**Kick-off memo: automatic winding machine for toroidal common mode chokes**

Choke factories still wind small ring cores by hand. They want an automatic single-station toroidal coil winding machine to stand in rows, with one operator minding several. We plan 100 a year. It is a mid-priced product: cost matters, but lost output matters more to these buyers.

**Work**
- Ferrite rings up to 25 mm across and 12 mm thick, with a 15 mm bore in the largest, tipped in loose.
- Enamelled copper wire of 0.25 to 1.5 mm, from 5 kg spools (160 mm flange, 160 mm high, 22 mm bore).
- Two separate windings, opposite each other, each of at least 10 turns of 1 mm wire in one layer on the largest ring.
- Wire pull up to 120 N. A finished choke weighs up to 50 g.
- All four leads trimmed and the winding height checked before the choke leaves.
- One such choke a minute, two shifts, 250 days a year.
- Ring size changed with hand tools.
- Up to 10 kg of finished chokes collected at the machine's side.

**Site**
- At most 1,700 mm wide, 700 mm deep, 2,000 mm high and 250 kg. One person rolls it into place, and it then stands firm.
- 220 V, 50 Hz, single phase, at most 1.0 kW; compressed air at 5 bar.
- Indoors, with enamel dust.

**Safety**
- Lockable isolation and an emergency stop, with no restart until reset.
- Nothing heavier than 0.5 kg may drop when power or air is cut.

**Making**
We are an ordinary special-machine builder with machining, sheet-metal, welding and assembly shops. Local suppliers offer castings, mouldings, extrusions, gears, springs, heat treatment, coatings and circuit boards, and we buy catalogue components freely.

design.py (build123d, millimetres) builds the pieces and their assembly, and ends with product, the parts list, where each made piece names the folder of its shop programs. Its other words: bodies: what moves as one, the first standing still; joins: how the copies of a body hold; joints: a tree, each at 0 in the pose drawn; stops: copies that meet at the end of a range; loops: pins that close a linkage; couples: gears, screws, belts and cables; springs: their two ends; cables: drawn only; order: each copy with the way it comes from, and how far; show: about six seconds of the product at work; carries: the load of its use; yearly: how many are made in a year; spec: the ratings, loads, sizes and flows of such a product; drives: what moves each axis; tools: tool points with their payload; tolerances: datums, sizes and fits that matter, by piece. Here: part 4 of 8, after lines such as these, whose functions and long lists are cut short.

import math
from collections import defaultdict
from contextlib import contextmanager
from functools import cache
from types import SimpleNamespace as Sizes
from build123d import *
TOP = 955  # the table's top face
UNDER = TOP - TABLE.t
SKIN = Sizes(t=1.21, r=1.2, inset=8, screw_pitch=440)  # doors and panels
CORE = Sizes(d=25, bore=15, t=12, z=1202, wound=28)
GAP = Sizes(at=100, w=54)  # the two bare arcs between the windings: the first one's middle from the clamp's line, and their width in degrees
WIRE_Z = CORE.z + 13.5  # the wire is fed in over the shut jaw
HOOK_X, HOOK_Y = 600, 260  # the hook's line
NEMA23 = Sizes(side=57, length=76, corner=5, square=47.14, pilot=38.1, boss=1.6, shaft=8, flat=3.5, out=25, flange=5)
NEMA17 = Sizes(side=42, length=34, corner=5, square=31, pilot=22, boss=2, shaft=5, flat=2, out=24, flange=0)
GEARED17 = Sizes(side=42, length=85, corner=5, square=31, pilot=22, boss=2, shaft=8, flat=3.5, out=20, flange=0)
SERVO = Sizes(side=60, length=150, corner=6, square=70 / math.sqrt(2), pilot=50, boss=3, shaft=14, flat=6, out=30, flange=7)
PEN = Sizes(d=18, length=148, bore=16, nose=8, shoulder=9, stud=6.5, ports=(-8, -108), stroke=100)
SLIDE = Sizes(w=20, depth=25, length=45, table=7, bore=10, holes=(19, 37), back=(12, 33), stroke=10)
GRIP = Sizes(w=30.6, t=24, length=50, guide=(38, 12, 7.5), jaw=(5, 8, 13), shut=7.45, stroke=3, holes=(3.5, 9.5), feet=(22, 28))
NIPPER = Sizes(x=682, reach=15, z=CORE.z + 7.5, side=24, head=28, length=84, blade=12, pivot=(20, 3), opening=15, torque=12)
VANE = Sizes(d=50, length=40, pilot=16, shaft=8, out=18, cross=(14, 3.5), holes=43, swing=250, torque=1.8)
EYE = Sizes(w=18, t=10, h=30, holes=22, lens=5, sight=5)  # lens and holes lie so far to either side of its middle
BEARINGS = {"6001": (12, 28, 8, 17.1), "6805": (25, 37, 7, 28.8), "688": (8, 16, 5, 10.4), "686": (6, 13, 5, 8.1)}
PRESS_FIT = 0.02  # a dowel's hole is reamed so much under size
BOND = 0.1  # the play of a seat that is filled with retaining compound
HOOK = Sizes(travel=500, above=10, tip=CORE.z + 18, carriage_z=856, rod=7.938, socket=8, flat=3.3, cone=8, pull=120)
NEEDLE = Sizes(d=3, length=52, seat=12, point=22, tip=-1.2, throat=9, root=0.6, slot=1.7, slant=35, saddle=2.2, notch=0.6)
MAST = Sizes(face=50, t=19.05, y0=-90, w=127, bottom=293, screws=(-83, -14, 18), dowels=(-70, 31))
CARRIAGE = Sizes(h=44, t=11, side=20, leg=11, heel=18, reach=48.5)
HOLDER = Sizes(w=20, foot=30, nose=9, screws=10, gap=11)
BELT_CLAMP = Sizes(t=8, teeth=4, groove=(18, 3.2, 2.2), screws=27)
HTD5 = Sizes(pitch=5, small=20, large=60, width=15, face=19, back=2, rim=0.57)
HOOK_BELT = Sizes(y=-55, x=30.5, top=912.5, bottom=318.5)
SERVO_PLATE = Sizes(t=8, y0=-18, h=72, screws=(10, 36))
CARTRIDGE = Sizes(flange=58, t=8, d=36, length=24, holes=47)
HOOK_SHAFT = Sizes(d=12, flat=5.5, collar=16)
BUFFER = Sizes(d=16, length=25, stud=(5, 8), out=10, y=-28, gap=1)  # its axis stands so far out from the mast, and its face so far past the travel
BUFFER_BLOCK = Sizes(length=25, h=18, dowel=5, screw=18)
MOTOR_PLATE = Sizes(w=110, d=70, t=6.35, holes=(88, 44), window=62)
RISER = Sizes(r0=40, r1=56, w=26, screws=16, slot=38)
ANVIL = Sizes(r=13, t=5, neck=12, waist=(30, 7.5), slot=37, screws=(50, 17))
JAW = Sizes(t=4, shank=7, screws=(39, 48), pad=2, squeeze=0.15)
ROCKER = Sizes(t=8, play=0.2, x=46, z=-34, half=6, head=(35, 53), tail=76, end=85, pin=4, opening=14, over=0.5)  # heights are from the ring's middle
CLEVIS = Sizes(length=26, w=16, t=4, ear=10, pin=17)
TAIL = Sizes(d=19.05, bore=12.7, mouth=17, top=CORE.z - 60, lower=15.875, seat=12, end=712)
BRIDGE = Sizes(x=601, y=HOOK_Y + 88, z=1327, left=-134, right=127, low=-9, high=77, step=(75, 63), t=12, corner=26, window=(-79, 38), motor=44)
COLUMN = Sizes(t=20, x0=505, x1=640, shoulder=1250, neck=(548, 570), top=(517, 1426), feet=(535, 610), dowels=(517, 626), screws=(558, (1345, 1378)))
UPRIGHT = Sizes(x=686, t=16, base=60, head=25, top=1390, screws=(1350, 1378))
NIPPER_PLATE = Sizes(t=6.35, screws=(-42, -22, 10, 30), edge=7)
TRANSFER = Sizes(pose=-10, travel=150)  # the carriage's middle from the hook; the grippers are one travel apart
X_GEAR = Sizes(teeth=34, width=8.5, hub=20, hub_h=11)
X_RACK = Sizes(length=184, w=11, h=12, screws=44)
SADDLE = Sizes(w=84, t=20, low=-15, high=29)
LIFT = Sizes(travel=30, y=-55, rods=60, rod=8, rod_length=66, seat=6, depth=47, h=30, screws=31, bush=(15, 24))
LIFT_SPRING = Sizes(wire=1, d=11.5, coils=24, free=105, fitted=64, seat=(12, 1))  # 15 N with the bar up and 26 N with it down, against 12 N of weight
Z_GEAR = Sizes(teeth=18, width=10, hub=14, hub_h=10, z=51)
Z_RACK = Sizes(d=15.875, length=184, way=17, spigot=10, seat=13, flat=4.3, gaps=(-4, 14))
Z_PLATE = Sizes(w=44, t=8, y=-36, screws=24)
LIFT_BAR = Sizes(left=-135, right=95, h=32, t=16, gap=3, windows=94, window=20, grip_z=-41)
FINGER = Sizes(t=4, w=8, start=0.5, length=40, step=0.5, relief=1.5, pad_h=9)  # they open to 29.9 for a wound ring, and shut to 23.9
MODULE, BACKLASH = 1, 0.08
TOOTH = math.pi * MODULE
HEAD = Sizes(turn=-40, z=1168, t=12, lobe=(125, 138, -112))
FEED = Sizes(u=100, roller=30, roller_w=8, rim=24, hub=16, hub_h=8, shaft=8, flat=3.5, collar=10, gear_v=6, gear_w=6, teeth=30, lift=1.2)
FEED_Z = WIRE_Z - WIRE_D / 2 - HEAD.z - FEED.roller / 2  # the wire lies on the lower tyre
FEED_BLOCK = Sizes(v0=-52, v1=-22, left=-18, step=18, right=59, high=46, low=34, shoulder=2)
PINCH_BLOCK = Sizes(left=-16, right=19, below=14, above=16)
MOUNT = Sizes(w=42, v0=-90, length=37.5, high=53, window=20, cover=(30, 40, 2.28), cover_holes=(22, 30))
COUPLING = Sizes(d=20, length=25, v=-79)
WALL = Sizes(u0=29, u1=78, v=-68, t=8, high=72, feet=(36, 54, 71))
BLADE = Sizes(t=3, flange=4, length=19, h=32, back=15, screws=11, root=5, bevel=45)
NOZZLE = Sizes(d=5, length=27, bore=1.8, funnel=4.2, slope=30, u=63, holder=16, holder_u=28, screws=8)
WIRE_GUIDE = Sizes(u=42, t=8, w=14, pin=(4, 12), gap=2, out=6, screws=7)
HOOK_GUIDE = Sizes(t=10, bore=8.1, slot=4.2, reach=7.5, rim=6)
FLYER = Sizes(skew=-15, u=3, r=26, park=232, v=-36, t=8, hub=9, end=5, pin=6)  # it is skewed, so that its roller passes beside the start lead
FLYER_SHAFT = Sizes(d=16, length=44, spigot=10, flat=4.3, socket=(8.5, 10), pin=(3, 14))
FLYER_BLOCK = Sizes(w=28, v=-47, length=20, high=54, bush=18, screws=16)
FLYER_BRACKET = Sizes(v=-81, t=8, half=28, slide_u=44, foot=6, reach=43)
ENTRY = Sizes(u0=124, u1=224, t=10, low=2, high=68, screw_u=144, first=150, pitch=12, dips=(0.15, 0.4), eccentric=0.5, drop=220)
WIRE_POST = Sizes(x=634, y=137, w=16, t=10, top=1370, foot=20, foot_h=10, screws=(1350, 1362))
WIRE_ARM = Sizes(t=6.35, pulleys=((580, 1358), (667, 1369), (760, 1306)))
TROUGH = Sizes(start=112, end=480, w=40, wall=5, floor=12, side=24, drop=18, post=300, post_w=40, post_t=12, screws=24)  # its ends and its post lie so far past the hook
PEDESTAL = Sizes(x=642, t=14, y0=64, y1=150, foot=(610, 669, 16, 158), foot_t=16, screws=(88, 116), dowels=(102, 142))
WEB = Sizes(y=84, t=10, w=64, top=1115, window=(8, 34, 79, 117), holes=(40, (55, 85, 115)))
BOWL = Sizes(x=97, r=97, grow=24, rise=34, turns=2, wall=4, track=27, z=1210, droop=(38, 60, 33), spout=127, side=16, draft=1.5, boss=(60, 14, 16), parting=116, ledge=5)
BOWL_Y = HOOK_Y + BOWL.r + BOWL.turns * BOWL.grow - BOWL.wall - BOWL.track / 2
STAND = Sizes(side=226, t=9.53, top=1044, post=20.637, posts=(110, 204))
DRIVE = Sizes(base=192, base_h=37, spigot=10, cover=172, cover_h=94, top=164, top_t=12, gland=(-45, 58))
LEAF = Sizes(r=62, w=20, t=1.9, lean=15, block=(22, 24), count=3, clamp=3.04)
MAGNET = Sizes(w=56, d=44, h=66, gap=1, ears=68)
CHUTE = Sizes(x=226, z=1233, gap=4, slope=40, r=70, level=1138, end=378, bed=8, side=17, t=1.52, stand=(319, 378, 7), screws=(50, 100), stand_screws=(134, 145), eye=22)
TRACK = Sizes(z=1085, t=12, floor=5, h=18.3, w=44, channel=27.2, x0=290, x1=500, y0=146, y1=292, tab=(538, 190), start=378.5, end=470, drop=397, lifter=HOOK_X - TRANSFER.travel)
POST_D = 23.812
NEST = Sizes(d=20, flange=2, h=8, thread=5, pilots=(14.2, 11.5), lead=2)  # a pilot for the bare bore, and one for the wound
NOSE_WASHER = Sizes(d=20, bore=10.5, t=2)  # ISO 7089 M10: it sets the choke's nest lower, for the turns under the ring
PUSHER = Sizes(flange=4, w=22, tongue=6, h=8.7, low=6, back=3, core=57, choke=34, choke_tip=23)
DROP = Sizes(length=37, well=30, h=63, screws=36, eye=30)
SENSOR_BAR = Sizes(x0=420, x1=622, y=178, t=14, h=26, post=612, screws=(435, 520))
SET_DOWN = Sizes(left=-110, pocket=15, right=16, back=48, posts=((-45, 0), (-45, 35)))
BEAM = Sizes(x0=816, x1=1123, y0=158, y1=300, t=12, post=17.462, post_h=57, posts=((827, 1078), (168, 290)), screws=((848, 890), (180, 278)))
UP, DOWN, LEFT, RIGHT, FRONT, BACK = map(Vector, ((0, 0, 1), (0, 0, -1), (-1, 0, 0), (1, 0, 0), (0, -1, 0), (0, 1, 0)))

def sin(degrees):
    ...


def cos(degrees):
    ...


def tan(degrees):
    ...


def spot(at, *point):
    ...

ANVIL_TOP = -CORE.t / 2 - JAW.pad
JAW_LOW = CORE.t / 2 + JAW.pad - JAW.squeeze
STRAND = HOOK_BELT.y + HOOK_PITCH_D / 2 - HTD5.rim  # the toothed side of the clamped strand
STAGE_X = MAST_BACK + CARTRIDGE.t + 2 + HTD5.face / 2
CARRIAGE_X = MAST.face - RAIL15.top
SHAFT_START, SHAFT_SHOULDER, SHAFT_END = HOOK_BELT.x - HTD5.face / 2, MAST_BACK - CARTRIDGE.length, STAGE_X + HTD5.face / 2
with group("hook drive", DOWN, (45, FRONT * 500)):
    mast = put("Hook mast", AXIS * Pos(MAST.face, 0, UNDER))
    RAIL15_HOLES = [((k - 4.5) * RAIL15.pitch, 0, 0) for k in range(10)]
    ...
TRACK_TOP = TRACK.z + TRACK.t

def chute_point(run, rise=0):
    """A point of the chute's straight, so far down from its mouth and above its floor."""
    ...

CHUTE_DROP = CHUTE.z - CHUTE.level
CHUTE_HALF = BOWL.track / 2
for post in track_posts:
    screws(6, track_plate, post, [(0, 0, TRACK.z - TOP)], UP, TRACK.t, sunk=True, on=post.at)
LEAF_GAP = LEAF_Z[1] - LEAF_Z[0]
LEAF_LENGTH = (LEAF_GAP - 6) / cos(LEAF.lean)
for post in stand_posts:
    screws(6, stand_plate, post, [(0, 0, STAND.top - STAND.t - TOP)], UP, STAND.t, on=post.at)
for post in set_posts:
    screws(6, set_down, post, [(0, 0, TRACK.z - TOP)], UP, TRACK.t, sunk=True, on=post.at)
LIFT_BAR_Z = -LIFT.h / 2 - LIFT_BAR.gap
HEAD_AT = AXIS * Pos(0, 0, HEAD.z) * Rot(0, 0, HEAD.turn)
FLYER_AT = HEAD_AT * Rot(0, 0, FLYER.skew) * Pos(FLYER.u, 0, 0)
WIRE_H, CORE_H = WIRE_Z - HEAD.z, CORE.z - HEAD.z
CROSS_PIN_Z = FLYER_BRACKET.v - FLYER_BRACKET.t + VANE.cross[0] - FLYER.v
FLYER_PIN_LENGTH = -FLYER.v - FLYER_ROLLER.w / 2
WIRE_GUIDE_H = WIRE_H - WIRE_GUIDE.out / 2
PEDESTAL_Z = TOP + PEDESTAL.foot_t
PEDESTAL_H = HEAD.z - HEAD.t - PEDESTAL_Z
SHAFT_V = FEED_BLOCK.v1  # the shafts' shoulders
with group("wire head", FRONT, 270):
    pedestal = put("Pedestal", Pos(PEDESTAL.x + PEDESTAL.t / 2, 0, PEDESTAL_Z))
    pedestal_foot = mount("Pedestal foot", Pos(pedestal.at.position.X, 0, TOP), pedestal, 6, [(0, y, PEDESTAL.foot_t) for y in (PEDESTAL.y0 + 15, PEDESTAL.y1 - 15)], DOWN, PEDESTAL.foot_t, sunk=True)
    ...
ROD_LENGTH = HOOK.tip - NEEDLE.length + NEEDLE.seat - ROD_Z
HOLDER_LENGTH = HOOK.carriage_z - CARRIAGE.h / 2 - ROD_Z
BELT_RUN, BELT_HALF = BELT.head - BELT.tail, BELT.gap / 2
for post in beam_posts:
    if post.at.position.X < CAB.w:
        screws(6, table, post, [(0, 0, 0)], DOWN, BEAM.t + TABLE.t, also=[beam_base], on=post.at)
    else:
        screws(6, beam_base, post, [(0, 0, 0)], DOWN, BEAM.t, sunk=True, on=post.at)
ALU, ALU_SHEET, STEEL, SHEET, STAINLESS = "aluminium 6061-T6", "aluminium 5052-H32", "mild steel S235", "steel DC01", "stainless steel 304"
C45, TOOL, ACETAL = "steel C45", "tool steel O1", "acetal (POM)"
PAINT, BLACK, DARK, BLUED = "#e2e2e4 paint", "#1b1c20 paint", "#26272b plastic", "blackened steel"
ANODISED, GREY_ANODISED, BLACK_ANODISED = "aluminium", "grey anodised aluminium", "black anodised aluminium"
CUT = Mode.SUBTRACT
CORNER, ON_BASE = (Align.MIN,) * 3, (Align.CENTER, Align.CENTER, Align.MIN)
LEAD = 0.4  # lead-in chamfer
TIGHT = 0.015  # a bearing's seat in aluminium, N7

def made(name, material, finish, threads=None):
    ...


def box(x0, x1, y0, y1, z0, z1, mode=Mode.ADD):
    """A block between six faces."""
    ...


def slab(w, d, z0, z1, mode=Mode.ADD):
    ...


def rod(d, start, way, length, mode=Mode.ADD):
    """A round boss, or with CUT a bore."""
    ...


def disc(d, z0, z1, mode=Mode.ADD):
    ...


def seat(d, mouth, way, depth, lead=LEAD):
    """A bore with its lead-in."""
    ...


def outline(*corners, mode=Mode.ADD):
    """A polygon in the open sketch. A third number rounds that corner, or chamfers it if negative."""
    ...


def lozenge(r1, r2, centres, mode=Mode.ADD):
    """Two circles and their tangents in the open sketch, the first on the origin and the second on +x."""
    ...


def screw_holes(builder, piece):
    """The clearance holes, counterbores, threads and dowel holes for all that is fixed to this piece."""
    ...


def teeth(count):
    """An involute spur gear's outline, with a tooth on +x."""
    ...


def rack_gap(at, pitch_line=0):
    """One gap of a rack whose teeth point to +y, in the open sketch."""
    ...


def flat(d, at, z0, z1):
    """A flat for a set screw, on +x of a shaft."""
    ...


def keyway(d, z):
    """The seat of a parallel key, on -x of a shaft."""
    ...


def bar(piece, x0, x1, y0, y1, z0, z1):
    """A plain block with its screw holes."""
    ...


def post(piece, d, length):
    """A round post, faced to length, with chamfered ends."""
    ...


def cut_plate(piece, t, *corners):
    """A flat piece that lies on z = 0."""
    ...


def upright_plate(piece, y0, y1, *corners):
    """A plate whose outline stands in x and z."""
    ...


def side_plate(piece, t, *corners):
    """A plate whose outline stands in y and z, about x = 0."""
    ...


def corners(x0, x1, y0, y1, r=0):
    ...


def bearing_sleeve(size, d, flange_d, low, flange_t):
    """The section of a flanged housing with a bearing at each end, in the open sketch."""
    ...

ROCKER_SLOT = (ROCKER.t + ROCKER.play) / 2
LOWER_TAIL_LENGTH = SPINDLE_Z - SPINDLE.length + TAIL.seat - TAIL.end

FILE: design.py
@made("Lower tail tube", "brass C360", "brass")
def make_lower_tail_tube():
    """It goes on below the spindle, past the hook's lowest point, and keeps the longest tail from the carriage"""
    with BuildPart() as p:
        with BuildSketch(Plane.XZ):
            outline((TAIL.bore / 2, 0, -1), (TAIL.lower / 2, 0), (TAIL.lower / 2, LOWER_TAIL_LENGTH), (TAIL.bore / 2, LOWER_TAIL_LENGTH, -1))
        revolve(axis=Axis.Z)
    return p.part


def polar(r, angle):
    return r * cos(angle), r * sin(angle)


def horseshoe(*shank):
    """Two horns on a shank in the open sketch: they reach to the far ends of the gaps, and leave the bore and the arc that is wound free."""
    half = [(0, -ANVIL.r), (ANVIL.neck, -ANVIL.r, 10), *shank]
    Circle(ANVIL.r)
    outline(*half, *((x, -y, *r) for x, y, *r in reversed(half)))
    outline((0, 0), polar(CORE.d, GAP.at + GAP.w / 2), (-2 * CORE.d, 0), polar(CORE.d, GAP.at + 180 - GAP.w / 2), mode=CUT)
    Circle(CORE.bore / 2, mode=CUT)


@made("Anvil", C45, "nickel")
def make_anvil():
    """Its waist lets the flyer's arm pass."""
    waist, half = ANVIL.waist
    with BuildPart() as p:
        with BuildSketch():
            horseshoe((waist, -half, 10), (RISER.r0 + 1, -RISER.w / 2, 7), (RISER.r1, -RISER.w / 2, 2))
            outline(*corners(ANVIL.slot, RISER.r1 + 5, -ROCKER_SLOT - 0.3, ROCKER_SLOT + 0.3, 2.5), mode=CUT)
        extrude(amount=ANVIL.t)
        screw_holes(p, "Anvil")
    return p.part


def gap_pad():
    """A pad of hard rubber, 90 Shore A, as wide as a gap."""
    with BuildPart() as p:
        with BuildSketch():
            outline((0, 0), polar(CORE.d, -GAP.w / 2), polar(CORE.d, GAP.w / 2))
            Circle(ANVIL.r, mode=Mode.INTERSECT)
            Circle(CORE.bore / 2, mode=CUT)
        extrude(amount=JAW.pad)
    return p.part


@made("Anvil pad", "rubber NBR", "#c8a43c plastic")
def make_anvil_pad():
    return gap_pad()


@made("Core jaw", C45, "nickel")
def make_core_jaw():
    """A fork that is low enough for the wire and the flyer's roller to pass over it."""
    with BuildPart() as p:
        with BuildSketch():
            horseshoe((ANVIL.waist[0], -JAW.shank, 10), (ROCKER.head[1], -JAW.shank, 2))
        extrude(amount=JAW.t)
        screw_holes(p, "Core jaw")
    return p.part


@made("Jaw pad", "rubber NBR", "#c8a43c plastic")
def make_jaw_pad():
    return gap_pad()


@made("Jaw rocker", C45, "nickel")
def make_jaw_rocker():
    """A bell crank; the clevis's pin slides in the slot of its tail."""
    (near, far), low, high, front = ROCKER.head, ROCKER.z - ROCKER.half, ROCKER.z + ROCKER.half, ROCKER.x - ROCKER.half
    slide = math.hypot(ROCKER.tail - ROCKER.x, ROCKER.opening) - (ROCKER.tail - ROCKER.x)
    with BuildPart() as p:
        with BuildSketch(Plane.XZ):
            outline((near, JAW_LOW), (near, ANVIL_TOP + 5), (front, ANVIL_TOP + 1, 5), (front, low, ROCKER.half), (ROCKER.end, low, 5), (ROCKER.end, high, 5), (far, high, 5), (far, JAW_LOW))
            with Locations((ROCKER.x, ROCKER.z)):
                Circle(ROCKER.pin / 2 + 0.015, mode=CUT)
            with Locations((ROCKER.tail + slide / 2, ROCKER.z)):
                SlotCenterToCenter(math.ceil(slide), ROCKER.pin + 0.1, mode=CUT)
        extrude(amount=ROCKER.t / 2, both=True)
        screw_holes(p, "Jaw rocker")
    return p.part


@made("Clamp clevis", C45, "nickel")
def make_clamp_clevis():
    with BuildPart() as p:
        slab(CLEVIS.length, CLEVIS.w, 0, CLEVIS.t)
        for side in (-1, 1):
            box(-CLEVIS.ear / 2, CLEVIS.ear / 2, side * ROCKER_SLOT, side * CLEVIS.w / 2, CLEVIS.t, CLEVIS.pin + CLEVIS.ear / 2)
        rod(ROCKER.pin - PRESS_FIT, (0, -CLEVIS.w / 2, CLEVIS.pin), BACK, CLEVIS.w, CUT)
        screw_holes(p, "Clamp clevis")
    return p.part


@made("Index motor plate", STEEL, "zinc steel")
def make_index_motor_plate():
    with BuildPart() as p:
        with BuildSketch():
            RectangleRounded(MOTOR_PLATE.w, MOTOR_PLATE.d, 5)
            Circle(NEMA23.pilot / 2 + 0.15, mode=CUT)
        extrude(amount=MOTOR_PLATE.t)
        screw_holes(p, "Index motor plate")
    return p.part


# ================================================================ Made pieces: hook drive

MAST_LENGTH = UNDER - MAST.bottom


@made("Hook mast", ALU, ANODISED)
def make_hook_mast():
    with BuildPart() as p:
        box(0, MAST.t, MAST.y0, MAST.y0 + MAST.w, -MAST_LENGTH, 0)
        for z in (HOOK_BELT.top, HOOK_BELT.bottom):
            seat(CARTRIDGE.d + 0.05, (MAST.t, HOOK_BELT.y, z - UNDER), LEFT, MAST.t)
        screw_holes(p, "Hook mast")
    return p.part

@made("Hook carriage", ALU, ANODISED)
def make_hook_carriage():
    half, belt_face, reach = CARRIAGE.h / 2, STRAND + HTD5.back, CARRIAGE.reach - CARRIAGE_X
    with BuildPart() as p:
        with BuildSketch():
            outline((0, CARRIAGE.side), (-CARRIAGE.t, CARRIAGE.side, 2), (-CARRIAGE.t, belt_face), (reach, belt_face), (reach, belt_face + CARRIAGE.heel), (0, belt_face + CARRIAGE.leg, 7))
        extrude(amount=half, both=True)
        screw_holes(p, "Hook carriage")
    return p.part


@made("Rod holder", ALU, ANODISED)
def make_rod_holder():
    """It hangs from the carriage beside the tail's tube, and reaches under it."""
    toe, instep = -CARRIAGE_X - HOLDER.nose, HOLDER.foot - HOLDER_LENGTH
    with BuildPart() as p:
        with BuildSketch(Plane.XZ):
            outline((0, 0), (-CARRIAGE.t, 0), (-CARRIAGE.t, instep, 5), (toe, instep, 2), (toe, -HOLDER_LENGTH, 2), (0, -HOLDER_LENGTH, 2))
        extrude(amount=HOLDER.w / 2, both=True)
        rod(HOOK.socket, (-CARRIAGE_X, 0, -HOLDER_LENGTH), UP, HOLDER.foot, CUT)
        screw_holes(p, "Rod holder")
    return p.part


@made("Belt clamp", ALU, ANODISED)
def make_belt_clamp():
    with BuildPart() as p:
        (length, width, deep), along_belt = BELT_CLAMP.groove, BELT_CLAMP.teeth * HTD5.pitch
        slab(BELT_CLAMP.screws + 10, along_belt, 0, BELT_CLAMP.t)
        slab(HTD5.width + 0.6, along_belt, 0, HTD5.back, CUT)
        with BuildSketch():
            with GridLocations(0, HTD5.pitch, 1, BELT_CLAMP.teeth):
                SlotOverall(length, width)
        extrude(amount=HTD5.back + deep, mode=CUT)
        screw_holes(p, "Belt clamp")
    return p.part


@made("Buffer block", ALU, ANODISED)
def make_buffer_block():
    return bar("Buffer block", 0, BUFFER_BLOCK.length, -BUFFER.d / 2, BUFFER.d / 2, 0, BUFFER_BLOCK.h)


@made("Bearing cartridge", ALU, ANODISED)
def make_bearing_cartridge():
    with BuildPart() as p:
        with BuildSketch(Plane.XZ):
            bearing_sleeve("6001", CARTRIDGE.d, CARTRIDGE.flange, -CARTRIDGE.length, CARTRIDGE.t)
        revolve(axis=Axis.Z)
        screw_holes(p, "Bearing cartridge")
    return p.part


def collared_shaft(d, collar, low, collar_z, high):
    """The section of a shaft with one collar, in the open sketch."""
    outline((0, low), (d / 2, low, -LEAD), (d / 2, collar_z[0]), (collar / 2, collar_z[0]), (collar / 2, collar_z[1]), (d / 2, collar_z[1]), (d / 2, high, -LEAD), (0, high))


SHAFT_KEYS = [x - SHAFT_SHOULDER for x in (HOOK_BELT.x, STAGE_X)]
SHAFT_FLATS = [(z - 4, z + 4) for z in SHAFT_KEYS]


@made("Pulley shaft", C45, BLUED)
def make_pulley_shaft():
    with BuildPart() as p:
        with BuildSketch(Plane.XZ):
            collared_shaft(HOOK_SHAFT.d, HOOK_SHAFT.collar, SHAFT_START - SHAFT_SHOULDER, (SHAFT_START + HTD5.face - SHAFT_SHOULDER, 0), SHAFT_END - SHAFT_SHOULDER)
        revolve(axis=Axis.Z)
        for span in SHAFT_FLATS:
            flat(HOOK_SHAFT.d, HOOK_SHAFT.flat, *span)
        for z in SHAFT_KEYS:
            keyway(HOOK_SHAFT.d, z)
    return p.part


@made("Servo plate", ALU, ANODISED)
def make_servo_plate():
    with BuildPart() as p:
        with BuildSketch():
            outline(*corners(SERVO_PLATE.y0 - SERVO_Y, SERVO_PLATE.h / 2, -SERVO_PLATE.h / 2, SERVO_PLATE.h / 2, 4))
        extrude(amount=SERVO_PLATE.t)
        seat(SERVO.pilot + 0.05, (0, 0, 0), UP, SERVO_PLATE.t)
        screw_holes(p, "Servo plate")
    return p.part


ROD_FLAT = (HOLDER.foot / 2 - HOLDER.screws / 2 - 3, HOLDER.foot / 2 + HOLDER.screws / 2 + 3)


@made("Hook rod", STAINLESS, "stainless steel")
def make_hook_rod():
    with BuildPart() as p:
        disc(HOOK.rod, 0, ROD_LENGTH)
        rod(NEEDLE.d + 0.1, (0, 0, ROD_LENGTH), DOWN, NEEDLE.seat, CUT)
        flat(HOOK.rod, HOOK.flat, *ROD_FLAT)
        screw_holes(p, "Hook rod")
    return p.part


@made("Hook cone", "brass C360", "brass")
def make_hook_cone():
    """It parts the hanging tail from the rising rod, and leads the rod into its guide."""
    bore = (NEEDLE.d + BOND) / 2
    with BuildPart() as p:
        with BuildSketch(Plane.XZ):
            outline((bore, 0), (HOOK.rod / 2, 0), (HOOK.rod / 2, 1), (bore + 0.3, HOOK.cone), (bore, HOOK.cone))
        revolve(axis=Axis.Z)
    return p.part


POINT_W = 3
SADDLE_D, SADDLE_Z = 1.587, NEEDLE.length - NEEDLE.throat + 0.15 + NEEDLE.saddle  # the groove's width, and the centre that it curves round
NEEDLE_CUTS = {  # the middle line and the width of each
    "throat": ([(NEEDLE.root + run * sin(NEEDLE.slant), NEEDLE.length - NEEDLE.throat - run * cos(NEEDLE.slant)) for run in (4, 0)], NEEDLE.slot),
    "point": ([(NEEDLE.tip + run * sin(NEEDLE.point) + POINT_W / 2 * cos(NEEDLE.point), NEEDLE.length - run * cos(NEEDLE.point) + POINT_W / 2 * sin(NEEDLE.point)) for run in (-1, 7)], POINT_W),
    "notch": ([(-NEEDLE.notch - NEEDLE.slot / 2, NEEDLE.seat / 2 + run) for run in (-2, 2)], NEEDLE.slot)}


@made("Hook needle", TOOL, "steel")
def make_hook_needle(cut=True):
    """Its slanted point pushes the wire to the throat's side, where it runs over a polished saddle without edges; the notch takes the set screw, and sinks it below the rod's skin."""
    with BuildPart() as p:
        with BuildSketch(Plane.XZ):
            outline((0, 0), (NEEDLE.d / 2, 0, -0.3), (NEEDLE.d / 2, NEEDLE.length, -0.3), (0, NEEDLE.length))
        revolve(axis=Axis.Z)
        if cut:
            with BuildSketch(Plane.XZ):
                for line, width in NEEDLE_CUTS.values():
                    SlotArc(Edge.make_line(*line), width)
            extrude(amount=NEEDLE.d, both=True, mode=CUT)
            with BuildSketch(Plane.XY.offset(SADDLE_Z)):
                with Locations((NEEDLE.root, NEEDLE.saddle)):
                    Circle(SADDLE_D / 2)
            revolve(axis=Axis((0, 0, SADDLE_Z), LEFT), revolution_arc=180, mode=CUT)
    return p.part


# ================================================================ Made pieces: bridge and transfer


@made("Column", ALU, ANODISED)
def make_column():
    (left, right), (eye, top) = COLUMN.neck, COLUMN.top
    shape = ((COLUMN.x0, TOP), (COLUMN.x1, TOP), (COLUMN.x1, COLUMN.shoulder, 2), (right, COLUMN.shoulder, 7), (right, top - 24, 2), (eye + 28, top - 24, 7), (eye + 28, top, 2),
             (eye, top, 2), (eye, 1345), (left, 1318, 10), (left, 1265, 10), (COLUMN.x0 + 28, 1214), (COLUMN.x0, 1080))
    with BuildPart() as p:
        with BuildSketch(Plane.XZ.offset(-COLUMN.t)):
            outline(*((x - COLUMN.x0, z - TOP, *r) for x, z, *r in shape))
            with Locations((eye + 14 - COLUMN.x0, top - 12 - TOP)):  # an eye for cable ties
                RectangleRounded(21, 17, 5, mode=CUT)
        extrude(amount=COLUMN.t)
        screw_holes(p, "Column")
    return p.part


@made("Bridge upright", ALU, ANODISED)
def make_bridge_upright():
    return side_plate("Bridge upright", UPRIGHT.t, (0, 0), (UPRIGHT.base, 0), (UPRIGHT.base, 60), (UPRIGHT.head, UPRIGHT.top - TOP), (0, UPRIGHT.top - TOP))


@made("Bridge", ALU, ANODISED)
def make_bridge():
    step_x, step_z = BRIDGE.step
    with BuildPart() as p:
        with BuildSketch(Plane.XZ.offset(-BRIDGE.t)):
            outline((BRIDGE.left, BRIDGE.low), (BRIDGE.right, BRIDGE.low), (BRIDGE.right, step_z, 4), (step_x + 20, step_z, 10), (step_x, BRIDGE.high, 10), (BRIDGE.left, BRIDGE.high, BRIDGE.corner))
            with Locations((BRIDGE.window[0], BRIDGE.motor)):
                Circle(BRIDGE.window[1] / 2, mode=CUT)
        extrude(amount=BRIDGE.t)
        seat(NEMA23.pilot + 0.05, (0, BRIDGE.t, BRIDGE.motor), FRONT, BRIDGE.t)
        screw_holes(p, "Bridge")
    return p.part


def spur_gear(piece, count, width, hub, hub_h, bore, cut):
    """A gear on z = 0 with its hub below; without cut, the turned blank."""
    with BuildPart() as p:
        with BuildSketch():
            add(teeth(count)) if cut else Circle(MODULE * (count + 2) / 2)
        extrude(amount=width)
        disc(hub, -hub_h, 0)
        seat(bore + 0.01, (0, 0, -hub_h), UP, hub_h + width, 0.3)
        screw_holes(p, piece)
    return p.part


@made("X pinion", C45, BLUED)
def make_x_pinion(cut=True):
    return spur_gear("X pinion", X_GEAR.teeth, X_GEAR.width, X_GEAR.hub, X_GEAR.hub_h, NEMA23.shaft, cut)


@made("Z pinion", C45, BLUED)
def make_z_pinion(cut=True):
    return spur_gear("Z pinion", Z_GEAR.teeth, Z_GEAR.width, Z_GEAR.hub, Z_GEAR.hub_h, NEMA17.shaft, cut)


X_GAPS = [BRIDGE.x - HOOK_X - TRANSFER.pose + k * TOOTH for k in range(-32, 25)]


@made("X rack", C45, BLUED)
def make_x_rack(cut=True):
    with BuildPart() as p:
        box(-X_RACK.length / 2, X_RACK.length / 2, 0, X_RACK.w, MODULE - X_RACK.h, MODULE)
        if cut:
            with BuildSketch(Plane.XZ):
                for x in X_GAPS:
                    rack_gap(x)
            extrude(amount=-X_RACK.w, mode=CUT)
        screw_holes(p, "X rack")
    return p.part


@made("Saddle", ALU, ANODISED)
def make_saddle():
    return bar("Saddle", -SADDLE.w / 2, SADDLE.w / 2, -SADDLE.t, 0, SADDLE.low, SADDLE.high)


@made("Lift block", ALU, ANODISED)
def make_lift_block():
    back = -LIFT.y - SADDLE.t
    with BuildPart() as p:
        box(-SADDLE.w / 2, SADDLE.w / 2, back - LIFT.depth, back, -LIFT.h / 2, LIFT.h / 2)
        rod(Z_RACK.way, (0, 0, -LIFT.h / 2), UP, LIFT.h, CUT)
        for x in (-LIFT.rods / 2, LIFT.rods / 2):
            seat(LIFT.bush[0] + 0.02, (x, 0, LIFT.h / 2), DOWN, LIFT.h / 2 + LIFT.bush[1] / 2)
            rod(LIFT.rod + 3, (x, 0, -LIFT.h / 2), UP, LIFT.h, CUT)
        screw_holes(p, "Lift block")
    return p.part


@made("Lift motor plate", ALU, BLACK_ANODISED)
def make_lift_motor_plate():
    half = Z_PLATE.w / 2
    with BuildPart() as p:
        with BuildSketch(Plane.XZ):
            outline((-half, LIFT.h / 2 - Z_GEAR.z), (half, LIFT.h / 2 - Z_GEAR.z), (half, half, 6), (-half, half, 6))
        extrude(amount=Z_PLATE.t)
        seat(NEMA17.pilot + 0.05, (0, 0, 0), FRONT, Z_PLATE.t)
        screw_holes(p, "Lift motor plate")
    return p.part


@made("Lift bar", ALU, ANODISED)
def make_lift_bar():
    with BuildPart() as p:
        box(LIFT_BAR.left, LIFT_BAR.right, -LIFT_BAR.t / 2, LIFT_BAR.t / 2, -LIFT_BAR.h, 0)
        for x in (-LIFT_BAR.windows / 2, LIFT_BAR.windows / 2):
            rod(LIFT_BAR.window, (x, -LIFT_BAR.t / 2, -LIFT_BAR.h / 2), BACK, LIFT_BAR.t, CUT)
        for x, d, depth in ((-LIFT.rods / 2, LIFT.rod, LIFT.seat), (LIFT.rods / 2, LIFT.rod, LIFT.seat), (0, Z_RACK.spigot, Z_RACK.seat)):
            seat(d + 0.02, (x, 0, 0), DOWN, depth)
        screw_holes(p, "Lift bar")
    return p.part


Z_GAPS = [Z_GEAR.z - LIFT_BAR_Z + k * TOOTH for k in range(*Z_RACK.gaps)]
Z_FLAT = (-Z_RACK.seat / 2 - 4, -Z_RACK.seat / 2 + 4)


@made("Z rack", C45, "nickel")
def make_z_rack(cut=True):
    r, spigot, low = Z_RACK.d / 2, Z_RACK.spigot / 2, -Z_RACK.seat
    with BuildPart() as p:
        with BuildSketch(Plane.XZ):
            outline((0, low), (spigot, low, -LEAD), (spigot, 0.3), (r, 0.3), (r, Z_RACK.length - 22), (r - 3, Z_RACK.length - 19), (r - 3, Z_RACK.length, -1), (0, Z_RACK.length))
        revolve(axis=Axis.Z)
        box(-r, r, -r, -Z_RACK.flat, *Z_FLAT, CUT)
        if cut:
            with BuildSketch(Plane.ZX):
                for z in Z_GAPS:
                    rack_gap(z, r - MODULE)
            extrude(amount=r, both=True, mode=CUT)
        screw_holes(p, "Z rack")
    return p.part


@made("Lift spring", "spring steel", "zinc steel")
def make_lift_spring():
    return sleeve(LIFT_SPRING.d, LIFT_SPRING.d - 2 * LIFT_SPRING.wire, 0, LIFT_SPRING.fitted)


@made("Gripper finger", STAINLESS, "stainless steel")
def make_gripper_finger():
    """It lies on the jaw's outer face. Its tip grips the bare ring at a gap, and above that it is relieved for the clamp's jaw."""
    tip = FINGER.length - FINGER.pad_h
    with BuildPart() as p:
        box(0, FINGER.t, -FINGER.w / 2, FINGER.w / 2, FINGER.start, FINGER.length)
        box(-FINGER.step, 0, -FINGER.w / 2, FINGER.w / 2, tip, FINGER.length)
        box(0, FINGER.relief, -FINGER.w / 2, FINGER.w / 2, GRIP.jaw[2], tip, CUT)
        screw_holes(p, "Gripper finger")
    return p.part


@made("Nipper plate", ALU_SHEET, ANODISED)
def make_nipper_plate():
    return cut_plate("Nipper plate", NIPPER_PLATE.t, *corners(NIPPER_PLATE.screws[0] - NIPPER_PLATE.edge, NIPPER_PLATE.screws[-1] + NIPPER_PLATE.edge, -NIPPER.side / 2, NIPPER.side / 2, 3))


# ================================================================ Made pieces: wire head


@made("Pedestal foot", ALU, ANODISED)
def make_pedestal_foot():
    x0, x1, y0, y1 = PEDESTAL.foot
    middle = PEDESTAL.x + PEDESTAL.t / 2
    return bar("Pedestal foot", x0 - middle, x1 - middle, y0, y1, 0, PEDESTAL.foot_t)


@made("Pedestal", ALU, ANODISED)
def make_pedestal():
    return bar("Pedestal", -PEDESTAL.t / 2, PEDESTAL.t / 2, PEDESTAL.y0, PEDESTAL.y1, 0, PEDESTAL_H)


@made("Pedestal web", ALU, ANODISED)
def make_pedestal_web():
    with BuildPart() as p:
        with BuildSketch(Plane.XZ.offset(-WEB.t)):
            outline(*corners(0, WEB.w, 0, WEB.top - PEDESTAL_Z))
            outline(*corners(*WEB.window, 7), mode=CUT)
            with Locations(*((WEB.holes[0], z) for z in WEB.holes[1])):
                Circle(1.7, mode=CUT)
        extrude(amount=WEB.t)
        screw_holes(p, "Pedestal web")
    return p.part


@made("Head plate", ALU, ANODISED)
def make_head_plate():
    def skewed(u, v, r):
        point = spot(HEAD_AT.inverse() * FLYER_AT, u, v, 0)
        return point.X, point.Y, r

    far, near, back = FEED.u + FEED_BLOCK.right, MOUNT.v0 - 2, NOZZLE.holder / 2 + 2
    (lobe_start, lobe_u, lobe_v), nose = HEAD.lobe, WIRE_GUIDE.u - WIRE_GUIDE.t / 2 - 1
    left, tab, tab_end = -FLYER_BLOCK.w / 2 - 2, SLIDE_U - SLIDE.w / 2, FLYER_BRACKET.v - FLYER_BRACKET.reach
    with BuildPart() as p:
        with BuildSketch():
            outline(skewed(left, FLYER_BRACKET.v, 3), skewed(tab, FLYER_BRACKET.v, 4), skewed(tab, tab_end, 3), skewed(tab + SLIDE.w + 4, tab_end, 3), (36, near, 7),
                    (lobe_start, near, 7), (lobe_u, lobe_v, 5), (far, lobe_v, 5), (far, back, 5), (nose, back, 4), (nose, -30, 10), (26, -42, 10), skewed(left, FLYER_BLOCK.v + 2, 3))
        extrude(amount=-HEAD.t)
        screw_holes(p, "Head plate")
    return p.part


BLOCK_HALF = (FEED_BLOCK.v1 - FEED_BLOCK.v0) / 2


def shaft_bore(z):
    """One seat for two 688 bearings and their spacer, bored from the rollers' side down to a shoulder."""
    bore, outside, width, inner = BEARINGS["688"]
    rod(outside - 3.5, (0, -BLOCK_HALF, z), BACK, 2 * BLOCK_HALF, CUT)
    seat(outside - TIGHT, (0, BLOCK_HALF, z), FRONT, 2 * BLOCK_HALF - FEED_BLOCK.shoulder, 0.3)


@made("Bearing spacer", ALU, ANODISED)
def make_bearing_spacer():
    bore, outside, width, inner = BEARINGS["688"]
    with BuildPart() as p:
        with BuildSketch():
            Circle(outside / 2 - 0.1)
            Circle(outside / 2 - 1.5, mode=CUT)
        extrude(amount=2 * BLOCK_HALF - FEED_BLOCK.shoulder - 2 * width)
    return p.part


@made("Feed block", ALU, ANODISED)
def make_feed_block():
    with BuildPart() as p:
        box(FEED_BLOCK.left, FEED_BLOCK.right, -BLOCK_HALF, BLOCK_HALF, 0, FEED_BLOCK.low)
        box(FEED_BLOCK.left, FEED_BLOCK.step, -BLOCK_HALF, BLOCK_HALF, 0, FEED_BLOCK.high)
        shaft_bore(FEED_Z)
        screw_holes(p, "Feed block")
    return p.part


@made("Pinch block", ALU, ANODISED)
def make_pinch_block():
    with BuildPart() as p:
        box(PINCH_BLOCK.left, PINCH_BLOCK.right, -BLOCK_HALF, BLOCK_HALF, -PINCH_BLOCK.below, PINCH_BLOCK.above)
        shaft_bore(0)
        screw_holes(p, "Pinch block")
    return p.part


ROLLER_START = -SHAFT_V - FEED.roller_w / 2 - FEED.hub_h
ROLLER_FLAT = (ROLLER_START + 1, -SHAFT_V + FEED.gear_v + FEED.gear_w + FEED.hub_h)


def roller_shaft(start):
    with BuildPart() as p:
        with BuildSketch(Plane.XZ):
            collared_shaft(FEED.shaft, FEED.collar, start - SHAFT_V, (0, ROLLER_START), ROLLER_FLAT[1])
        revolve(axis=Axis.Z)
        flat(FEED.shaft, FEED.flat, *ROLLER_FLAT)
    return p.part


@made("Lower feed shaft", C45, BLUED)
def make_lower_feed_shaft():
    return roller_shaft(COUPLING.v + COUPLING.length - 11)


@made("Upper feed shaft", C45, BLUED)
def make_upper_feed_shaft():
    return roller_shaft(FEED_BLOCK.v0)


@made("Feed roller", C45, BLUED)
def make_feed_roller():
    r, half, bore, hub = FEED.rim / 2 - 0.02, FEED.roller_w / 2, FEED.shaft / 2 + 0.005, FEED.hub / 2
    with BuildPart() as p:
        with BuildSketch(Plane.XZ):
            outline((bore, -half - FEED.hub_h, -0.3), (hub, -half - FEED.hub_h, -LEAD), (hub, -half), (r, -half), (r, half, -LEAD), (bore, half))
        revolve(axis=Axis.Z)
        screw_holes(p, "Feed roller")
    return p.part


@made("Feed gear", "brass C360", "brass")
def make_feed_gear(cut=True):
    return spur_gear("Feed gear", FEED.teeth, FEED.gear_w, FEED.hub, FEED.hub_h, FEED.shaft, cut)


@made("Feed motor mount", ALU, ANODISED)
def make_feed_motor_mount():
    with BuildPart() as p:
        box(-MOUNT.w / 2, MOUNT.w / 2, 0, MOUNT.length, 0, MOUNT.high)
        seat(GEARED17.pilot + 0.05, (0, 0, FEED_Z), BACK, MOUNT.length)
        rod(MOUNT.window, (0, MOUNT.length / 2, FEED_Z), RIGHT, MOUNT.w / 2, CUT)  # for the key that tightens the coupling
        screw_holes(p, "Feed motor mount")
    return p.part


@made("Coupling cover", ALU_SHEET, ANODISED)
def make_coupling_cover():
    w, h, t = MOUNT.cover
    return cut_plate("Coupling cover", t, *corners(-w / 2, w / 2, -h / 2, h / 2, 2))


@made("Head wall", ALU, ANODISED)
def make_head_wall():
    return bar("Head wall", WALL.u0, WALL.u1, -WALL.t, 0, 0, WALL.high)


@made("Flyer block", ALU, ANODISED)
def make_flyer_block():
    with BuildPart() as p:
        box(-FLYER_BLOCK.w / 2, FLYER_BLOCK.w / 2, -FLYER_BLOCK.length, 0, 0, FLYER_BLOCK.high)
        seat(FLYER_BLOCK.bush - PRESS_FIT, (0, -FLYER_BLOCK.length, CORE_H), BACK, FLYER_BLOCK.length)
        screw_holes(p, "Flyer block")
    return p.part


@made("Flyer bracket", ALU, ANODISED)
def make_flyer_bracket():
    """It carries the vane on the slide's table."""
    side, half, sole = FLYER_BLOCK.w / 2, FLYER_BRACKET.half, SLIDE.depth + SLIDE.table - CORE_H
    near, far, top = SLIDE_U - SLIDE.w / 2 + 1, SLIDE_U + SLIDE.w / 2, sole + FLYER_BRACKET.foot
    with BuildPart() as p:
        with BuildSketch(Plane.XZ):
            outline((-side, -half, 4), (side, -half, 4), (side + 5, sole, 6.5), (far, sole), (far, top), (side, half, 4), (-side, half, 4))
        extrude(amount=FLYER_BRACKET.t)
        box(near, far, -FLYER_BRACKET.reach, 0, sole, top)
        seat(VANE.pilot + 0.02, (0, -FLYER_BRACKET.t, 0), BACK, FLYER_BRACKET.t)
        screw_holes(p, "Flyer bracket")
    return p.part


@made("Flyer shaft", C45, BLUED)
def make_flyer_shaft():
    """It turns and slides in the bush, which alone aligns it and takes the wire's pull; the vane drives it by a cross pin behind the bush."""
    r, spigot, low = FLYER_SHAFT.d / 2 - 0.02, FLYER_SHAFT.spigot / 2, -FLYER_SHAFT.length
    with BuildPart() as p:
        with BuildSketch(Plane.XZ):
            outline((0, low), (r, low, -LEAD), (r, 0, -LEAD), (spigot, 0), (spigot, FLYER.t, -LEAD), (0, FLYER.t))
        revolve(axis=Axis.Z)
        disc(FLYER_SHAFT.socket[0], low, low + FLYER_SHAFT.socket[1], CUT)
        rod(FLYER_SHAFT.pin[0] - PRESS_FIT, (-FLYER_SHAFT.d / 2, 0, CROSS_PIN_Z), RIGHT, FLYER_SHAFT.d, CUT)
        flat(FLYER_SHAFT.d, FLYER_SHAFT.flat, 1, FLYER.t)
    return p.part


@made("Flyer", C45, "nickel")
def make_flyer():
    """The arm whose roller carries the wire's tail round the ring."""
    with BuildPart() as p:
        with BuildSketch():
            lozenge(FLYER.hub, FLYER.end, FLYER.r)
        extrude(amount=FLYER.t)
        seat(FLYER_SHAFT.spigot + 0.02, (0, 0, 0), UP, FLYER.t, 0.3)
        seat(FLYER.pin - PRESS_FIT, (FLYER.r, 0, 0), UP, FLYER.t, 0.3)
        screw_holes(p, "Flyer")
    return p.part


@made("Flyer pin", C45, BLUED)
def make_flyer_pin():
    return post("Flyer pin", FLYER.pin, FLYER_PIN_LENGTH)


@made("Hook guide", ACETAL, "#e6e0d2 plastic")
def make_hook_guide():
    """The rod runs in its bore whenever the needle is in the ring. The tail hangs in its slot, in the plane of the flyer's roller."""
    with BuildPart() as p:
        with BuildSketch():
            outline(*corners(FLYER.u - FLYER_BLOCK.w / 2, FLYER.u + FLYER_BLOCK.w / 2, FLYER_BLOCK.v - FLYER_BLOCK.length, HOOK_GUIDE.bore / 2 + HOOK_GUIDE.rim, 4))
            Circle(HOOK_GUIDE.bore / 2, mode=CUT)
            with Locations((HOOK_GUIDE.reach / 2, 0)):
                SlotCenterToCenter(HOOK_GUIDE.reach, HOOK_GUIDE.slot, mode=CUT)
        extrude(amount=HOOK_GUIDE.t)
        screw_holes(p, "Hook guide")
    return p.part


@made("Wire guide", ALU, ANODISED)
def make_wire_guide():
    """Its two pins hold the wire on its line, as near the ring as the flyer allows."""
    return bar("Wire guide", -WIRE_GUIDE.t / 2, WIRE_GUIDE.t / 2, -WIRE_GUIDE.w / 2, WIRE_GUIDE.w / 2, 0, WIRE_GUIDE_H)


@made("Blade", TOOL, "steel")
def make_blade(bevel=True):
    """It slides across the nozzle's end, which is its anvil."""
    edge = BLADE.length - bevel * BLADE.t / tan(BLADE.bevel)
    return upright_plate("Blade", -BLADE.h / 2, BLADE.h / 2, (0, 0), (BLADE.length, 0), (edge, BLADE.t), (BLADE.flange, BLADE.t, BLADE.root), (BLADE.flange, BLADE.back), (0, BLADE.back))


@made("Nozzle holder", ALU, ANODISED)
def make_nozzle_holder():
    half = NOZZLE.holder / 2
    with BuildPart() as p:
        box(-half, half, -half, half, 0, WIRE_H + half)
        rod(NOZZLE.d + 0.02, (-half, 0, WIRE_H), RIGHT, NOZZLE.holder, CUT)
        screw_holes(p, "Nozzle holder")
    return p.part


@made("Wire nozzle", TOOL, "steel")
def make_wire_nozzle(stock=0):
    """A funnel leads the wire into its plain bore. Its other end is the blade's anvil; stock is left there and on the outside for grinding."""
    r, bore, mouth = NOZZLE.d / 2 + stock, NOZZLE.bore / 2, NOZZLE.funnel / 2
    with BuildPart() as p:
        with BuildSketch(Plane.XZ):
            outline((bore, -stock), (r, -stock), (r, NOZZLE.length, -0.2), (mouth, NOZZLE.length), (bore, NOZZLE.length - (mouth - bore) / tan(NOZZLE.slope)))
        revolve(axis=Axis.Z)
    return p.part


@made("Entry bar", ALU, ANODISED)
def make_entry_bar():
    return upright_plate("Entry bar", 0, ENTRY.t, (ENTRY.u0, ENTRY.low), (ENTRY.screw_u + 10, ENTRY.low), (ENTRY.first + 2 * ENTRY.pitch, 30, 10), (ENTRY.u1, 30, 5), (ENTRY.u1, ENTRY.high, 5),
                         (ENTRY.first + 7, ENTRY.high, 5), (ENTRY.first - 12, 32, 7), (ENTRY.u0, 32))


@made("Wire post", ALU, ANODISED)
def make_wire_post():
    high = WIRE_POST.top - HEAD.z - MOUNT.high
    return upright_plate("Wire post", 0, WIRE_POST.t, (-WIRE_POST.foot, 0), (WIRE_POST.w, 0), (WIRE_POST.w, high), (0, high), (0, WIRE_POST.foot_h + 8, 3.5), (3, WIRE_POST.foot_h, 3.5), (-WIRE_POST.foot, WIRE_POST.foot_h))


@made("Trough post", ALU, ANODISED)
def make_trough_post():
    return bar("Trough post", -TROUGH.post_w / 2, TROUGH.post_w / 2, -TROUGH.post_t / 2, TROUGH.post_t / 2, 0, WIRE_Z - TROUGH.drop - TOP)


@made("Tail trough", ACETAL, "#e6e0d2 plastic")
def make_tail_trough():
    """The wire's tail lies in it until the hook draws it out; its floor is z = 0."""
    x0, x1, half = TROUGH.post - TROUGH.end, TROUGH.post - TROUGH.start, TROUGH.w / 2
    with BuildPart() as p:
        box(x0, x1, -half, half, -TROUGH.floor, TROUGH.side)
        box(x0 - 1, x1 + 1, TROUGH.wall - half, half - TROUGH.wall, 0, TROUGH.side + 1, CUT)
        screw_holes(p, "Tail trough")
    return p.part


@made("Wire arm", ALU_SHEET, ANODISED)
def make_wire_arm():
    (x1, z1), (x2, z2), (x3, z3) = ((x - WIRE_POST.x, z - WIRE_POST.top) for x, z in WIRE_ARM.pulleys)
    return cut_plate("Wire arm", WIRE_ARM.t, (x1 - 14, z1 - 11, 4), (x2 + 12, z2 - 26, 10), (x3 - 14, z3 - 14, 6), (x3 + 14, z3 - 14, 6), (x3 + 14, z3 + 14, 6), (x2 + 8, z2 + 11, 10), (x1 + 22, z2 + 9, 10), (x1 - 14, z1 + 9, 4))


# ================================================================ Made pieces: track, chute and bowl feeder


@made("Track post", C45, "chrome")
def make_track_post():
    return post("Track post", POST_D, TRACK.z - TOP)


@made("Sensor post", ALU, ANODISED)
def make_sensor_post():
    return post("Sensor post", STAND.post, TRACK_TOP - TOP)


def nest_bore(top, washer=0):
    """The nest sinks in from above, over the pen cylinder's nose."""
    disc(NEST.d + 0.4, PEN.shoulder - washer - 0.5, top, CUT)


@made("Track plate", ALU, GREY_ANODISED)
def make_track_plate():
    tab_x, tab_y = TRACK.tab
    shape = ((TRACK.x0, TRACK.y0, 3), (tab_x, TRACK.y0, 3), (tab_x, tab_y, 3), (TRACK.x1, tab_y, 10), (TRACK.x1, TRACK.y1, 3), (TRACK.x0, TRACK.y1, 3))
    with BuildPart() as p:
        with BuildSketch():
            outline(*((x - TRACK.lifter, y - HOOK_Y, r) for x, y, r in shape))
        extrude(amount=TRACK.t)
        nest_bore(TRACK.t)
        screw_holes(p, "Track plate")
    return p.part


@made("Track", STAINLESS, "stainless steel")
def make_track():
    start, half = TRACK.start - TRACK.lifter, TRACK.channel / 2
    with BuildPart() as p:
        box(start, TRACK.end - TRACK.lifter, -TRACK.w / 2, TRACK.w / 2, 0, TRACK.h)
        with BuildSketch(Plane.XY.offset(TRACK.floor)):
            outline((start, -half), (half, -half, half), (half, half, half), (start, half))
        extrude(amount=TRACK.h, mode=CUT)
        disc(NEST.d + 0.4, 0, TRACK.h, CUT)
        screw_holes(p, "Track")
    return p.part


def nest(pilot):
    """A flange that carries the ring, and a tapered pilot that centres it."""
    with BuildPart() as p:
        with BuildSketch(Plane.XZ):
            outline((NEST.thread / 2, 0), (NEST.d / 2, 0, -LEAD), (NEST.d / 2, NEST.flange, -LEAD), (pilot / 2, NEST.flange), (pilot / 2, NEST.h, -NEST.lead), (NEST.thread / 2, NEST.h))
        revolve(axis=Axis.Z)
    return p.part


@made("Nest", "brass C360", "brass")
def make_nest():
    return nest(NEST.pilots[0])


@made("Choke nest", "brass C360", "brass")
def make_choke_nest():
    return nest(NEST.pilots[1])


def push_tongue(piece, length):
    """The tongue is low, so that the next ring rides on it already half down."""
    wide, narrow = PUSHER.w / 2, PUSHER.tongue / 2
    with BuildPart() as p:
        with BuildSketch():
            outline((0, -wide), (PUSHER.flange, -wide), (PUSHER.flange, -narrow, 1.7), (length, -narrow), (length, narrow), (PUSHER.flange, narrow, 1.7), (PUSHER.flange, wide), (0, wide))
        extrude(amount=PUSHER.h)
        box(PUSHER.flange + 3, length, -wide, wide, PUSHER.low, PUSHER.h, CUT)
        screw_holes(p, piece)
    return p.part


@made("Core pusher", ACETAL, DARK)
def make_core_pusher():
    return push_tongue("Core pusher", PUSHER.core)


@made("Choke pusher", ACETAL, DARK)
def make_choke_pusher():
    return push_tongue("Choke pusher", PUSHER.choke)


@made("Drop guide", ACETAL, "#141416 plastic")
def make_drop_guide():
    """A well for three rings, longer than a ring's diagonal so that none can wedge. They come in over its sill, and only the lowest passes under its walls."""
    with BuildPart() as p:
        with BuildSketch():
            Rectangle(DROP.length, TRACK.w)
            SlotOverall(DROP.well, TRACK.channel, mode=CUT)
        extrude(amount=DROP.h)
        box(-DROP.length / 2, 0, -TRACK.channel / 2, TRACK.channel / 2, CHUTE.level - TRACK_TOP - TRACK.h - 0.5, DROP.h, CUT)
        rod(EYE.sight, (EYE.lens, -TRACK.w / 2, DROP.eye), BACK, TRACK.w / 2, CUT)
        screw_holes(p, "Drop guide")
    return p.part


@made("Sensor bar", ALU, GREY_ANODISED)
def make_sensor_bar():
    return bar("Sensor bar", 0, SENSOR_BAR.x1 - SENSOR_BAR.x0, -SENSOR_BAR.t / 2, SENSOR_BAR.t / 2, 0, SENSOR_BAR.h)


def chute_band(low, high):
    """The corners of a band that follows the chute's floor, between two heights above it."""
    def knee(rise):
        return CHUTE_DROP / tan(CHUTE.slope) + rise * tan(CHUTE.slope / 2), rise - CHUTE_DROP, CHUTE.r - rise

    end = CHUTE.end - CHUTE.x
    return chute_point(CHUTE.gap, low), knee(low), (end, low - CHUTE_DROP), (end, high - CHUTE_DROP), knee(high), chute_point(CHUTE.gap, high)


@made("Chute bed", ALU, ANODISED)
def make_chute_bed():
    return upright_plate("Chute bed", -CHUTE_HALF, CHUTE_HALF, *chute_band(-CHUTE.bed, 0))


@made("Chute cheek", STAINLESS, "stainless steel")
def make_chute_cheek():
    with BuildPart() as p:
        with BuildSketch():
            outline(*chute_band(-CHUTE.bed, CHUTE.side))
            with Locations(chute_point(CHUTE.eye, 2 * EYE.lens - CHUTE.bed / 2)):
                Circle(EYE.sight / 2, mode=CUT)
        extrude(amount=CHUTE.t)
        screw_holes(p, "Chute cheek")
    return p.part


@made("Chute stand", ALU, ANODISED)
def make_chute_stand():
    x0, x1, t = CHUTE.stand
    return upright_plate("Chute stand", -t, 0, (0, 0), (x1 - x0, 0), (x1 - x0, 43, 2), (30, 43, 20), (0, 58, 2))


@made("Bowl post", STEEL, "zinc steel")
def make_bowl_post():
    return post("Bowl post", STAND.post, STAND.top - STAND.t - TOP)


@made("Bowl stand", STEEL, BLACK)
def make_bowl_stand():
    half = STAND.side / 2
    return cut_plate("Bowl stand", STAND.t, *corners(-half - 6, half - 6, -half, half, 5))


@made("Bowl base", "cast iron", "#1d1f2b paint")
def make_bowl_base():
    """The feeder's counterweight."""
    r, spigot = DRIVE.base / 2, DRIVE.cover / 2 - SKIN.t - 0.12
    with BuildPart() as p:
        with BuildSketch(Plane.XZ):
            outline((0, 0), (r, 0, -3), (r, DRIVE.base_h, -2), (spigot, DRIVE.base_h), (spigot, DRIVE.base_h + DRIVE.spigot, -1), (0, DRIVE.base_h + DRIVE.spigot))
        revolve(axis=Axis.Z)
        screw_holes(p, "Bowl base")
    return p.part


@made("Bowl top plate", ALU, BLACK_ANODISED)
def make_bowl_top_plate():
    return post("Bowl top plate", DRIVE.top, DRIVE.top_t)


@made("Armature", STEEL, "zinc steel")
def make_armature():
    return bar("Armature", -MAGNET.w / 2, MAGNET.w / 2, -MAGNET.d / 2, MAGNET.d / 2, 0, LEAF_GAP - MAGNET.h - MAGNET.gap)


@made("Spring block", STEEL, "zinc steel")
def make_spring_block():
    length, high = LEAF.block
    return upright_plate("Spring block", -LEAF.w / 2, LEAF.w / 2, (0, 0), (length, 0), (length, high, -4), (-high * tan(LEAF.lean), high))


@made("Leaf spring", "spring steel", BLUED)
def make_leaf_spring():
    return cut_plate("Leaf spring", LEAF.t, *corners(-LEAF_LENGTH / 2, LEAF_LENGTH / 2, -LEAF.w / 2, LEAF.w / 2, 2))


@made("Spring clamp", STEEL, "zinc steel")
def make_spring_clamp():
    """It holds the leaf as far as the block does."""
    return cut_plate("Spring clamp", LEAF.clamp, *corners(-9, 12, -LEAF.w / 2, LEAF.w / 2, 2))


@made("Bowl drive cover", SHEET, "#d3cfbf paint")
def make_bowl_drive_cover():
    r = DRIVE.cover / 2
    with BuildPart() as p:
        with BuildSketch():
            Circle(r)
            Circle(r - SKIN.t, mode=CUT)
        extrude(amount=DRIVE.cover_h)
        rod(12, (0, 0, DRIVE.gland[1]), (cos(DRIVE.gland[0]), sin(DRIVE.gland[0]), 0), r + 1, CUT)
        screw_holes(p, "Bowl drive cover")
    return p.part


def spiral_band(first, last, outside, under, inside, corner):
    """A band of the bowl's spiral that stands up past the parting, with draft; outside and under shift its foot from the bowl's outer corner."""
    def section(turn, top):
        r, z = BOWL.r + BOWL.grow * turn + outside, BOWL.rise * max(turn, 0) + under
        with BuildSketch() as sketch:
            outline((r - inside, z), (r, z, corner), (r + (top - z) * tan(BOWL.draft), top), (r - inside, top))
        return Rot(0, 0, 360 * turn - 90) * Plane.XZ.location * sketch.sketch.face()

    return [Solid.make_loft([section(half / 2 + k / 16, BOWL.parting + 6 + half).outer_wire() for k in range(9)]) for half in range(2 * first, 2 * last)]

def spout_band(start, outside, under, past):
    """The same along the spout, which leaves the last turn at the front and droops to the chute."""
    (flat_run, radius, slope), level = BOWL.droop, BOWL.turns * BOWL.rise + under
    half, end = BOWL.track / 2 + BOWL.wall + outside, BOWL.spout + past
    knee = flat_run + (radius + under) * tan(slope / 2)
    with BuildPart() as p:
        with BuildSketch(Plane.XZ.offset(BOWL_Y - HOOK_Y)):
            outline((start - 9, level), (knee, level, radius + under), (end + 9, level - (end + 9 - knee) * tan(slope)), (end + 9, BOWL.parting + 3), (start - 9, BOWL.parting + 3))
        extrude(amount=2 * half, both=True)
        with BuildSketch(Plane.XY.offset(level - 60)):
            lean = 60 * tan(BOWL.draft)
            outline(*corners(start + lean, end - lean, HOOK_Y - BOWL_Y - half + lean, HOOK_Y - BOWL_Y + half - lean))
        extrude(amount=BOWL.parting, taper=-BOWL.draft, mode=Mode.INTERSECT)
    return p.part


@cache
def bowl_outside():
    with BuildPart() as p:
        disc(2 * BOWL.boss[0], 0, BOWL.parting)
        for band in (*spiral_band(-1, BOWL.turns, 0, 0.3, 2 * BOWL.grow + 3, 2), spout_band(-2, -0.2, 0, 0)):
            add(band)
        split(bisect_by=Plane.XY.offset(BOWL.parting - 1), keep=Keep.BOTTOM)
    return p.part


@cache
def bowl_hollow():
    """All that lies above the ledges and the rim: the foundry's core."""
    t = BOWL.wall
    with BuildPart() as p:
        disc(90, t + 0.5, BOWL.parting + 1)
        for band in (*spiral_band(-1, BOWL.turns, -t, t + 0.3, 2 * BOWL.grow + 3, 3), *spiral_band(BOWL.turns - 1, BOWL.turns, BOWL.ledge, BOWL.rise + t + 1, 2 * BOWL.ledge + t, 0),
                     spout_band(-2, -t - 0.2, t, BOWL.ledge + 1), spout_band(-1, BOWL.ledge - 1, t + BOWL.side, BOWL.ledge + 2)):
            add(band)
        with BuildSketch(Plane.XY.offset(BOWL.turns * BOWL.rise + t + 2)):  # the spout's inner side starts clear of the wall below
            outline(*corners(20, 82, -122, -104, 3))
        extrude(amount=BOWL.parting, taper=-BOWL.draft)
        split(bisect_by=Plane.XY.offset(BOWL.parting), keep=Keep.BOTTOM)
        Cone(*BOWL.boss, align=ON_BASE, mode=CUT)
    return p.part


@made("Bowl", "aluminium A356", "#8fca86 paint")
def make_bowl():
    """Cores climb the spiral anticlockwise, and leave by the spout at the front."""
    outside, hollow = bowl_outside(), bowl_hollow()
    with BuildPart() as p:
        add(outside)
        add(hollow, mode=CUT)
        screw_holes(p, "Bowl")
    return p.part


# ================================================================ Made pieces: set-down, beam and stations


@made("Set-down plate", ALU, ANODISED)
def make_set_down_plate():
    half = TRACK.w / 2
    with BuildPart() as p:
        with BuildSketch():
            outline((SET_DOWN.left, -half, 2), (SET_DOWN.right, -half), (SET_DOWN.right, half), (-28, half, 7), (-28, SET_DOWN.back, 4), (-62, SET_DOWN.back, 4), (-62, half, 7), (SET_DOWN.left, half, 2))
        extrude(amount=TRACK.t)
        box(-SET_DOWN.pocket, SET_DOWN.right, -half, half, TRACK.t, TRACK.t + TRACK.h)
        box(-SET_DOWN.pocket, SET_DOWN.right, -BELT_HALF, BELT_HALF, TRACK.t + TRACK.floor, TRACK.t + TRACK.h, CUT)
        nest_bore(TRACK.t + TRACK.floor, NOSE_WASHER.t)
        screw_holes(p, "Set-down plate")
    return p.part


@made("Beam base", ALU, ANODISED)
def make_beam_base():
    return cut_plate("Beam base", BEAM.t, *corners(0, BEAM.x1 - BEAM.x0, 0, BEAM.y1 - BEAM.y0, 2))


@made("Beam post", ALU, ANODISED)
def make_beam_post():
    return post("Beam post", BEAM.post, BEAM.post_h)
